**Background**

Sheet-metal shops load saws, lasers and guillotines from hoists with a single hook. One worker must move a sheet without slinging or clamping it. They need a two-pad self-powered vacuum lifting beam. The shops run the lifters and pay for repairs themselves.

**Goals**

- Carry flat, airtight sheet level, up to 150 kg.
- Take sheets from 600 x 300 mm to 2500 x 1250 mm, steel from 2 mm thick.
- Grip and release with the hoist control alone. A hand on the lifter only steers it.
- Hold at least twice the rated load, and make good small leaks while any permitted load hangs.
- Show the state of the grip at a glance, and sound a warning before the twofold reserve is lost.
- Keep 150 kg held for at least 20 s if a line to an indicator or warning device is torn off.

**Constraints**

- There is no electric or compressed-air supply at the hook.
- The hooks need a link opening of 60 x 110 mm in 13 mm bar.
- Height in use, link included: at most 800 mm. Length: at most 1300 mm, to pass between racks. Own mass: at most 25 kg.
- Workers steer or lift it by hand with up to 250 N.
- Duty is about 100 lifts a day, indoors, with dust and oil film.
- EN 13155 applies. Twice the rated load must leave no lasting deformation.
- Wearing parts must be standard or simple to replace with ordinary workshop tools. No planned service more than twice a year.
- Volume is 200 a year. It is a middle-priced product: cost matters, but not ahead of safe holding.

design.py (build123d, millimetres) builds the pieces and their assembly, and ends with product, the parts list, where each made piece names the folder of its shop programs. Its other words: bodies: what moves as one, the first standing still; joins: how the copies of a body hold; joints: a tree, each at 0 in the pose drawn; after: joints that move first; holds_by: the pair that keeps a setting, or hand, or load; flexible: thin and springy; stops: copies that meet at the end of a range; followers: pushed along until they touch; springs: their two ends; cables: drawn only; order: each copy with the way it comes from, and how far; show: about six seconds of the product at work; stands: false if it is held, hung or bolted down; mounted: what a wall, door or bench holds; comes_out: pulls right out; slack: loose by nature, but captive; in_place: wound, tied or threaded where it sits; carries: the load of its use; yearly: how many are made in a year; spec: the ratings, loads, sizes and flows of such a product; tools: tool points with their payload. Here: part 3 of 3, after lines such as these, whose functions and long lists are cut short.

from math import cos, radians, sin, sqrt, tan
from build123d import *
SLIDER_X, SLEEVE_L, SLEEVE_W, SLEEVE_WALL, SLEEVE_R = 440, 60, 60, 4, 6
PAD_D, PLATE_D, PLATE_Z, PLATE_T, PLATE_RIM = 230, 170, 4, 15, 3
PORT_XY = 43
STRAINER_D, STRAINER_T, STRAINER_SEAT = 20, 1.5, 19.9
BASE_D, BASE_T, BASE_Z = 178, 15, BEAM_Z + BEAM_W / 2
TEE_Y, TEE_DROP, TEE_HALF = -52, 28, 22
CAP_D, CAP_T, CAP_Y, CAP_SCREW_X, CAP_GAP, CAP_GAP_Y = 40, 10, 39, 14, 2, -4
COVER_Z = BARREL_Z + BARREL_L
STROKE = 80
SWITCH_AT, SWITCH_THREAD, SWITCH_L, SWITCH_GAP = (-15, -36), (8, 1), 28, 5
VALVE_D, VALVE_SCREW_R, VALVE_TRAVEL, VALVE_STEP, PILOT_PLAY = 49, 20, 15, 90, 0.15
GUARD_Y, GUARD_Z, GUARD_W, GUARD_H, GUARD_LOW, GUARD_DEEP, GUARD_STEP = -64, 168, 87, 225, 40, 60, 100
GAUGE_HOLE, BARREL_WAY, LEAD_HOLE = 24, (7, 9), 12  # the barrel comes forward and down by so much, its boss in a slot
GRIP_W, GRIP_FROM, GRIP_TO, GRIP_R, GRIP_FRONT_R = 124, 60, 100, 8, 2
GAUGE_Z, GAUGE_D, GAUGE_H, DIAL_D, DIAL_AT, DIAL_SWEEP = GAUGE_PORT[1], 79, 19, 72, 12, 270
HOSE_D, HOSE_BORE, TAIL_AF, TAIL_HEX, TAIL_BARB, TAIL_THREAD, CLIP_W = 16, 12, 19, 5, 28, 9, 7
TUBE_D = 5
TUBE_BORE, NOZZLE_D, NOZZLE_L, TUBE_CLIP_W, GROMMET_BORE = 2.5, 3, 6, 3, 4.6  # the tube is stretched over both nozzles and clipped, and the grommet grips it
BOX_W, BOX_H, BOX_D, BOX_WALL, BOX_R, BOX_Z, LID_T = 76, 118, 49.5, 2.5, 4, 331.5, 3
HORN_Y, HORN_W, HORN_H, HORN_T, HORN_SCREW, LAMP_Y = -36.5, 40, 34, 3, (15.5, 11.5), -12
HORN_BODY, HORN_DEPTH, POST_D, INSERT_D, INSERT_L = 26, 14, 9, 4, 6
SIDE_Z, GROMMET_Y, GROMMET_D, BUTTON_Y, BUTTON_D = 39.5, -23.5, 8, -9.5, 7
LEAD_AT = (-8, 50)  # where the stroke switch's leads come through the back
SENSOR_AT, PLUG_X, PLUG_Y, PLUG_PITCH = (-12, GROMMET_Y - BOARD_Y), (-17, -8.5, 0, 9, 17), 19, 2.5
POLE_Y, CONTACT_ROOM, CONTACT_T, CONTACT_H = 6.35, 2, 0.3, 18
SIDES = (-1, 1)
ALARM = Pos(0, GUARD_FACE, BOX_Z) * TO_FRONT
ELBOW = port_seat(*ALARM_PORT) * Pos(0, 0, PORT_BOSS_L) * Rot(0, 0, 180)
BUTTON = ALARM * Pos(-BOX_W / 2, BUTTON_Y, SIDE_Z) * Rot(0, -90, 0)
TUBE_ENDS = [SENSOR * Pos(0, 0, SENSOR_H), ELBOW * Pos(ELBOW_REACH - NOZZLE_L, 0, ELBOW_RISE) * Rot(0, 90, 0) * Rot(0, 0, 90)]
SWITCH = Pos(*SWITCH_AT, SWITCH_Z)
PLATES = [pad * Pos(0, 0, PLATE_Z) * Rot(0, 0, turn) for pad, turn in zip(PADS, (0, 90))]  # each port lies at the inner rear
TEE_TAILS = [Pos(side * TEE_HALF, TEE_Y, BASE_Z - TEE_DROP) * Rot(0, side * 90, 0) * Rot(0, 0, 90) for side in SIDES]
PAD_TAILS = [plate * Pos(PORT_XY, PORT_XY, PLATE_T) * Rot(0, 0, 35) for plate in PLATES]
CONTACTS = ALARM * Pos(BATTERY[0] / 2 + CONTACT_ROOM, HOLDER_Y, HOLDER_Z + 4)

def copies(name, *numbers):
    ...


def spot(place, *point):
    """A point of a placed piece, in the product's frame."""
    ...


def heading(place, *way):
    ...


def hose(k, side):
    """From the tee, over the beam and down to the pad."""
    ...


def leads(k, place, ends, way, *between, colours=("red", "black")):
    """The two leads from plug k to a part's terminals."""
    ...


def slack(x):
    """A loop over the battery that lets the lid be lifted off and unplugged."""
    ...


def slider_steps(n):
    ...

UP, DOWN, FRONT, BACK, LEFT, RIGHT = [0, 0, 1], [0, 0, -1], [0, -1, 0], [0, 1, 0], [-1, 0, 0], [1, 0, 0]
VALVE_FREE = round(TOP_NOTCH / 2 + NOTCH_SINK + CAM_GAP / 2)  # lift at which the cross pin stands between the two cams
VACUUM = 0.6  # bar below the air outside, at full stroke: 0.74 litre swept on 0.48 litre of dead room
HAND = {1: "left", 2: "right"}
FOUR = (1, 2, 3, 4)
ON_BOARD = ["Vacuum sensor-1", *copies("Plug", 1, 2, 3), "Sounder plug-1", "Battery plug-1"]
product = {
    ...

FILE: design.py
    # Supply: the 9 V block feeds the board at plug 5 (40 mA at most) through a 100 mA resettable fuse and a diode; a regulator gives 5 V (10 mA at most) to the controller,
    # which switches the vacuum sensor on only to read it. Idle the board draws 50 uA, watching a lift 0.3 mA: the block lasts a year. Under 7 V, read at a divider, it chirps.
    # Plug 1: stroke switch, to an input that wakes the controller. Plug 2: test button, to an input. Plug 3: lamp, from an output. Plug 4: sounder, on the outer poles, 9 V through a transistor.
    # The alarm sounds while the stroke switch is open (a load hangs, and the stroke is used up) and the vacuum is under 0.45 bar (2.1 times the rated load).
    # Parked, empty or floating on a load of up to 70 kg, the piston stands below the switch and the controller sleeps.
    # A light sheet can't draw the piston up to the switch, so the controller also wakes itself every 4 s and reads the sensor, which it zeroes while parked:
    # the alarm sounds too if two readings running lie between 0.01 and 0.05 bar.
    # Air: a 5 mm tube from the barrel to the sensor, and two clear 12 x 16 hoses from the tee to the pads
    "cables": [
        *[hose(k, side) for k, side in enumerate(SIDES)],
        {"d": TUBE_D, "finish": "black rubber", "through": [
            ["frame", spot(TUBE_ENDS[0], 0, 0, NOZZLE_L), FRONT],
            ["frame", spot(ALARM, SENSOR_AT[0] - 5.5, GROMMET_Y, SIDE_Z - 5.5), heading(ALARM, -1, 0, 1)],
            ["frame", spot(ALARM, -BOX_W / 2 + 6, GROMMET_Y, SIDE_Z), LEFT],
            ["frame", spot(ALARM, -BOX_W / 2 - 8, GROMMET_Y, SIDE_Z), LEFT],
            ["frame", [-73, -83, 308], BACK],
            ["frame", [-74, -40, 294], [-0.1, 1, -0.8]],
            ["frame", spot(TUBE_ENDS[1], 0, 0, NOZZLE_L), DOWN]]},
        *leads(0, SWITCH, [(side * PLUG_PITCH / 2, 0, SWITCH_L) for side in SIDES], (0, 0, -1), ((-17, 18, 37), (0, 1, 0)), ((-12, 40, 37), (0.2, 1, 0)),
               ((*LEAD_AT, 24), (0, 0, -1)), ((*LEAD_AT, 6), (0, 0, -1)), ((*LEAD_AT, -8), (0, 0, -1)), colours=("blue", "black")),
        *leads(1, BUTTON, [(-2, 0, -19.1), (2, 0, -19.1)], (0, 0, 1), ((-7, -2, 32), (0, -0.6, 1))),
        *leads(2, ALARM * Pos(0, LAMP_Y, BOX_D - 1), [(-1.25, 0, -4), (1.25, 0, -4)], (0, 0, 1), *slack(-2), colours=("black", "red")),
        *leads(3, ALARM * Pos(0, HORN_Y, BOX_D + LID_T), [(3, 4, -HORN_DEPTH), (6, 4, -HORN_DEPTH)], (0, 0, 1), *slack(8), ((8, -12, 30), (0, -1, -0.3))),
        *leads(4, CONTACTS, [(-CONTACT_T / 2, side * POLE_Y, CONTACT_H) for side in (1, -1)], (0, 0, -1), ((20, 13, 39), (0.4, 1, 0.2))),
    ],
    "order": [
        {"put": ["Base-1"]},
        {"put": ["Anvil-1"], "from": UP, "travel": 20},
        {"put": ["Tee-1"], "from": DOWN, "travel": 20},
        *[{"put": [f"{piece}-{n}"], "from": way, "travel": 45} for piece in ("Hose tail", "Hose end", "Hose clip") for n, way in ((1, LEFT), (2, RIGHT))],
        {"put": ["Base O-ring-1"], "from": UP, "travel": 15},
        {"put": copies("Tie washer", *FOUR), "from": UP, "travel": 15},
        # Each rod gets its nut from the foot, and is screwed into the base until the nut stops it
        *[step for k in FOUR for step in (
            {"group": f"tie {k}", "steps": [{"put": [f"Tie rod-{k}"]}, {"put": [f"Tie nut-{k}"], "from": DOWN, "travel": 30}]},
            {"put": [f"@tie {k}"], "from": UP, "travel": 30})],
        {"group": "weldment", "steps": [
            {"put": ["Guard-1"]},
            {"put": copies("Guard tab", 1, 3), "from": LEFT, "travel": 20},
            {"put": copies("Guard tab", 2, 4), "from": RIGHT, "travel": 20},
            {"put": ["Handle-1"], "from": UP, "travel": 20},
            {"put": ["Grip strip-1"], "from": FRONT, "travel": 25}]},
        # The lower tabs go over the rods first; two nuts are started under the upper tabs, and let the guard down as they are turned
        {"group": "guard", "steps": [
            {"put": ["@weldment"]},
            {"put": copies("Case stud", *FOUR), "from": BACK, "travel": 15},
            {"put": copies("Guard nut", 1, 2), "from": DOWN, "travel": 20}]},
        {"put": ["@guard"], "from": UP, "travel": 210},
        {"put": copies("Guard nut", 3, 4), "from": UP, "travel": 55},
        {"group": "barrel", "steps": [{"put": ["Barrel-1"]}, {"put": ["Port boss-1"], "from": FRONT, "travel": 15}, {"put": ["Port boss-2"], "from": LEFT, "travel": 15}]},
        {"put": ["@barrel"], "path": [[0, 0, BARREL_WAY[1]], [0, BARREL_WAY[0], 0], [0, 0, 240]]},
        {"put": ["Elbow-1"], "from": heading(ELBOW, 0, 0, 1), "travel": 20},
        *[{"put": [piece], "from": UP, "travel": 15} for piece in ("Tube end-2", "Tube clip-2")],
        {"group": "stem", "steps": [
            {"put": ["Valve stem-1"]},
            {"put": ["Cross pin-1"], "from": [1, -1, 0], "travel": 30},
            {"put": ["Valve disc-1"], "from": DOWN, "travel": 25}]},
        {"group": "seat", "steps": [{"put": ["Valve seat-1"]}, {"put": ["Seat O-ring-1"], "from": DOWN, "travel": 15}]},
        {"group": "rod", "steps": [
            {"put": ["Piston rod-1"]},
            {"put": ["Piston crown-1"], "from": UP, "travel": 180},
            {"put": ["Lift stop-1"], "from": UP, "travel": 180}]},
        {"group": "piston", "steps": [
            {"put": ["Piston cup-1"]},
            {"put": ["Check valve-1"], "from": UP, "travel": 90},
            *[{"put": [piece], "from": UP, "travel": 95} for piece in ("@seat", "Lower cam-1", "@stem", "Thrust ball-1", "Spring cap-1", "Cam spacer-1", "Valve spring-1", "Upper cam-1")],
            {"put": copies("Valve screw", *FOUR), "from": UP, "travel": 90},
            {"put": ["Lip seal-1"], "from": UP, "travel": 20},
            {"put": ["Guide ring-1"], "in_place": "wound"},  # the tape is wrapped once round its groove
            {"put": ["@rod"], "from": UP, "travel": 30},
            {"put": copies("Crown screw", *FOUR), "from": UP, "travel": 30}]},
        {"put": ["@piston"], "from": UP, "travel": 250},
        {"put": ["Return spring-1"], "from": UP, "travel": 170},
        {"group": "cover", "steps": [
            {"put": ["Cover-1"]},
            {"put": ["Guide bush-1"], "from": UP, "travel": 20},
            {"put": ["Strainer-3"], "from": UP, "travel": 10},
            {"put": ["Breather cap-1"], "from": UP, "travel": 15},
            {"put": copies("Cap screw", 1, 2), "from": UP, "travel": 25},
            {"put": ["Stroke switch-1", "Switch plunger-1"], "from": UP, "travel": 30},
            {"put": ["Switch nut-1"], "from": UP, "travel": 25}]},
        {"put": ["@cover"], "from": UP, "travel": 70},
        {"put": copies("Tie washer", 5, 6, 7, 8), "from": UP, "travel": 50},
        {"put": copies("Tie nut", 5, 6, 7, 8), "from": UP, "travel": 50},
        {"put": ["Gauge case-1", "Gauge dial-1", "Gauge pointer-1", "Gauge window-1"], "from": FRONT, "travel": 70},
        {"group": "board", "steps": [{"put": ["Alarm board-1"]}, {"put": ON_BOARD, "from": FRONT, "travel": 15}]},
        {"group": "case", "steps": [
            {"put": ["Alarm case-1"]},
            {"put": copies("Insert", *FOUR), "from": FRONT, "travel": 15},
            {"put": ["@board"], "from": FRONT, "travel": 50},
            {"put": copies("Board screw", *FOUR), "from": FRONT, "travel": 50},
            *[{"put": [piece], "from": FRONT, "travel": 50} for piece in ("Tube end-1", "Tube clip-1")],
            {"put": ["Grommet-2"], "from": BACK, "travel": 15},
            {"put": ["Battery holder-1", *copies("Battery contact", 1, 2)], "from": FRONT, "travel": 50},
            {"put": copies("Holder screw", 1, 2), "from": FRONT, "travel": 50},
            {"put": ["Test button-1"], "path": [[14, 0, 0], [0, -25, 0]]},
            {"put": ["Button nut-1", "Grommet-1"], "from": LEFT, "travel": 25}]},
        {"put": ["@case"], "path": [[0, -45, 0], [0, 0, -10], [0, -85, 0]]},
        *[{"put": copies(piece, *FOUR), "from": FRONT, "travel": 125} for piece in ("Case washer", "Case nut")],
        {"put": ["Battery-1"], "from": FRONT, "travel": 115},
        {"group": "lid", "steps": [
            {"put": ["Alarm lid-1"]},
            {"put": ["Lamp-1"], "from": BACK, "travel": 12},
            {"put": ["Sounder-1"], "from": FRONT, "travel": 20},
            {"put": copies("Sounder screw", *FOUR), "from": FRONT, "travel": 15}]},
        {"put": ["@lid"], "path": [[0, -30, 0], [0, 0, -10], [0, -50, 0]]},
        {"put": copies("Lid screw", *FOUR), "from": FRONT, "travel": 80},
        {"put": ["Label-1"], "from": RIGHT, "travel": 40},
        {"put": ["Beam-1"], "from": DOWN, "travel": 60},
        *[{"put": copies("Clamp screw", n, n + 2), "path": [[0, 0, 95], [side * 60, 0, 0]]} for n, side in zip(HAND, SIDES)],
        {"put": copies("Clamp bar", 1, 2), "from": DOWN, "travel": 40},
        {"put": copies("Clamp washer", *FOUR), "from": DOWN, "travel": 25},
        {"put": copies("Clamp nut", *FOUR), "from": DOWN, "travel": 25},
        *slider_steps(1), *slider_steps(2),
        {"group": "sling", "steps": [  # it comes whole from the chain maker, who welds each link shut round the last; here they are threaded
            {"put": ["Master link-1"]},
            *[{"put": [part], "in_place": "threaded"} for part in (*copies("Coupling half", 2, 1), *copies("Coupling pin", 1, 2), *copies("Chain link", 5, 4, 3, 2, 1))]]},
        {"put": ["@sling"], "from": UP, "travel": 40},
        {"put": ["Fork bolt-1"], "from": LEFT, "travel": 45},
        *[{"put": [piece], "from": RIGHT, "travel": 25} for piece in ("Fork washer-1", "Fork nut-1")],
        {"put": ["Fork pin-1"], "from": BACK, "travel": 20},
    ],
    "show": [
        {"move": {"left knob": 360, "right knob": 360}, "seconds": 0.6},
        {"move": {"left slider": 90, "right slider": 90}, "seconds": 1},
        {"move": {"left knob": 0, "right knob": 0}, "seconds": 0.6},
        {"move": {"piston": VALVE_FREE - 2}, "seconds": 0.15},
        {"move": {"piston": VALVE_FREE + 2}, "seconds": 0.5},
        {"move": {"piston": STROKE, "pointer": round(DIAL_SWEEP * VACUUM)}, "seconds": 1.3},
        {"move": {"chain swing": 6, "chain lean": 6, "ring": 4, "left pad": 8, "right pad": -8}, "seconds": 0.6},
        {"move": {"chain swing": 0, "chain lean": 0, "ring": 0, "left pad": 0, "right pad": 0}, "seconds": 0.6},
        {"move": {"piston": VALVE_FREE + 2, "pointer": 0}, "seconds": 1.1},
        {"move": {"piston": VALVE_FREE - 2}, "seconds": 0.5},
        {"move": {"piston": 0}, "seconds": 0.15},
    ],
    "stands": False,
    "mounted": ["Master link-1"],  # it hangs on the hook of a crane
    "tools": [{"on": f"Pad plate-{n}", "at": [side * SLIDER_X, 0, 0], "payload_kg": 75} for n, side in zip(HAND, SIDES)],
    "carries": [{"on": copies("Pad plate", 1, 2), "newtons": 1472}],  # 150 kg, which the air presses against the pad plates
    "spec": {
        "grams": 21000, "size": [2 * SLIDER_X + PAD_D, None, 645], "volts": 9,
        # The handle steers the hanging load, and the empty lifter may be picked up by it
        "loads": [{"on": "Handle-1", "newtons": 250, "way": way, "at": [0, GUARD_Y - GRIP_TO - 5, GUARD_Z + GUARD_H]} for way in (FRONT, UP)],
        "flows": [
            # From the cylinder through the valve to the breather, from each hose into the cylinder, and from under each pad to its hose.
            # It is one passage, which the hoses join, and its pressure is a vacuum
            {"of": "air", "bar": VACUUM, "in": [0, TEE_Y, BASE_Z + BASE_T], "out": [0, CAP_Y, COVER_Z + 2], "open": {"piston": 0}, "shut": {"piston": STROKE, "valve.turn": VALVE_STEP / 2}, "bore": 6},
            *[{"of": "air", "bar": VACUUM, "in": spot(tail, 0, 0, TAIL_BARB / 2), "out": [0, TEE_Y, BASE_Z + BASE_T], "bore": 6} for tail in TEE_TAILS],
            *[{"of": "air", "bar": VACUUM, "in": spot(plate, PORT_XY, PORT_XY, STRAINER_T + 2), "out": spot(tail, 0, 0, 0.75 * TAIL_BARB), "bore": 6} for plate, tail in zip(PLATES, PAD_TAILS)]],
    },
}
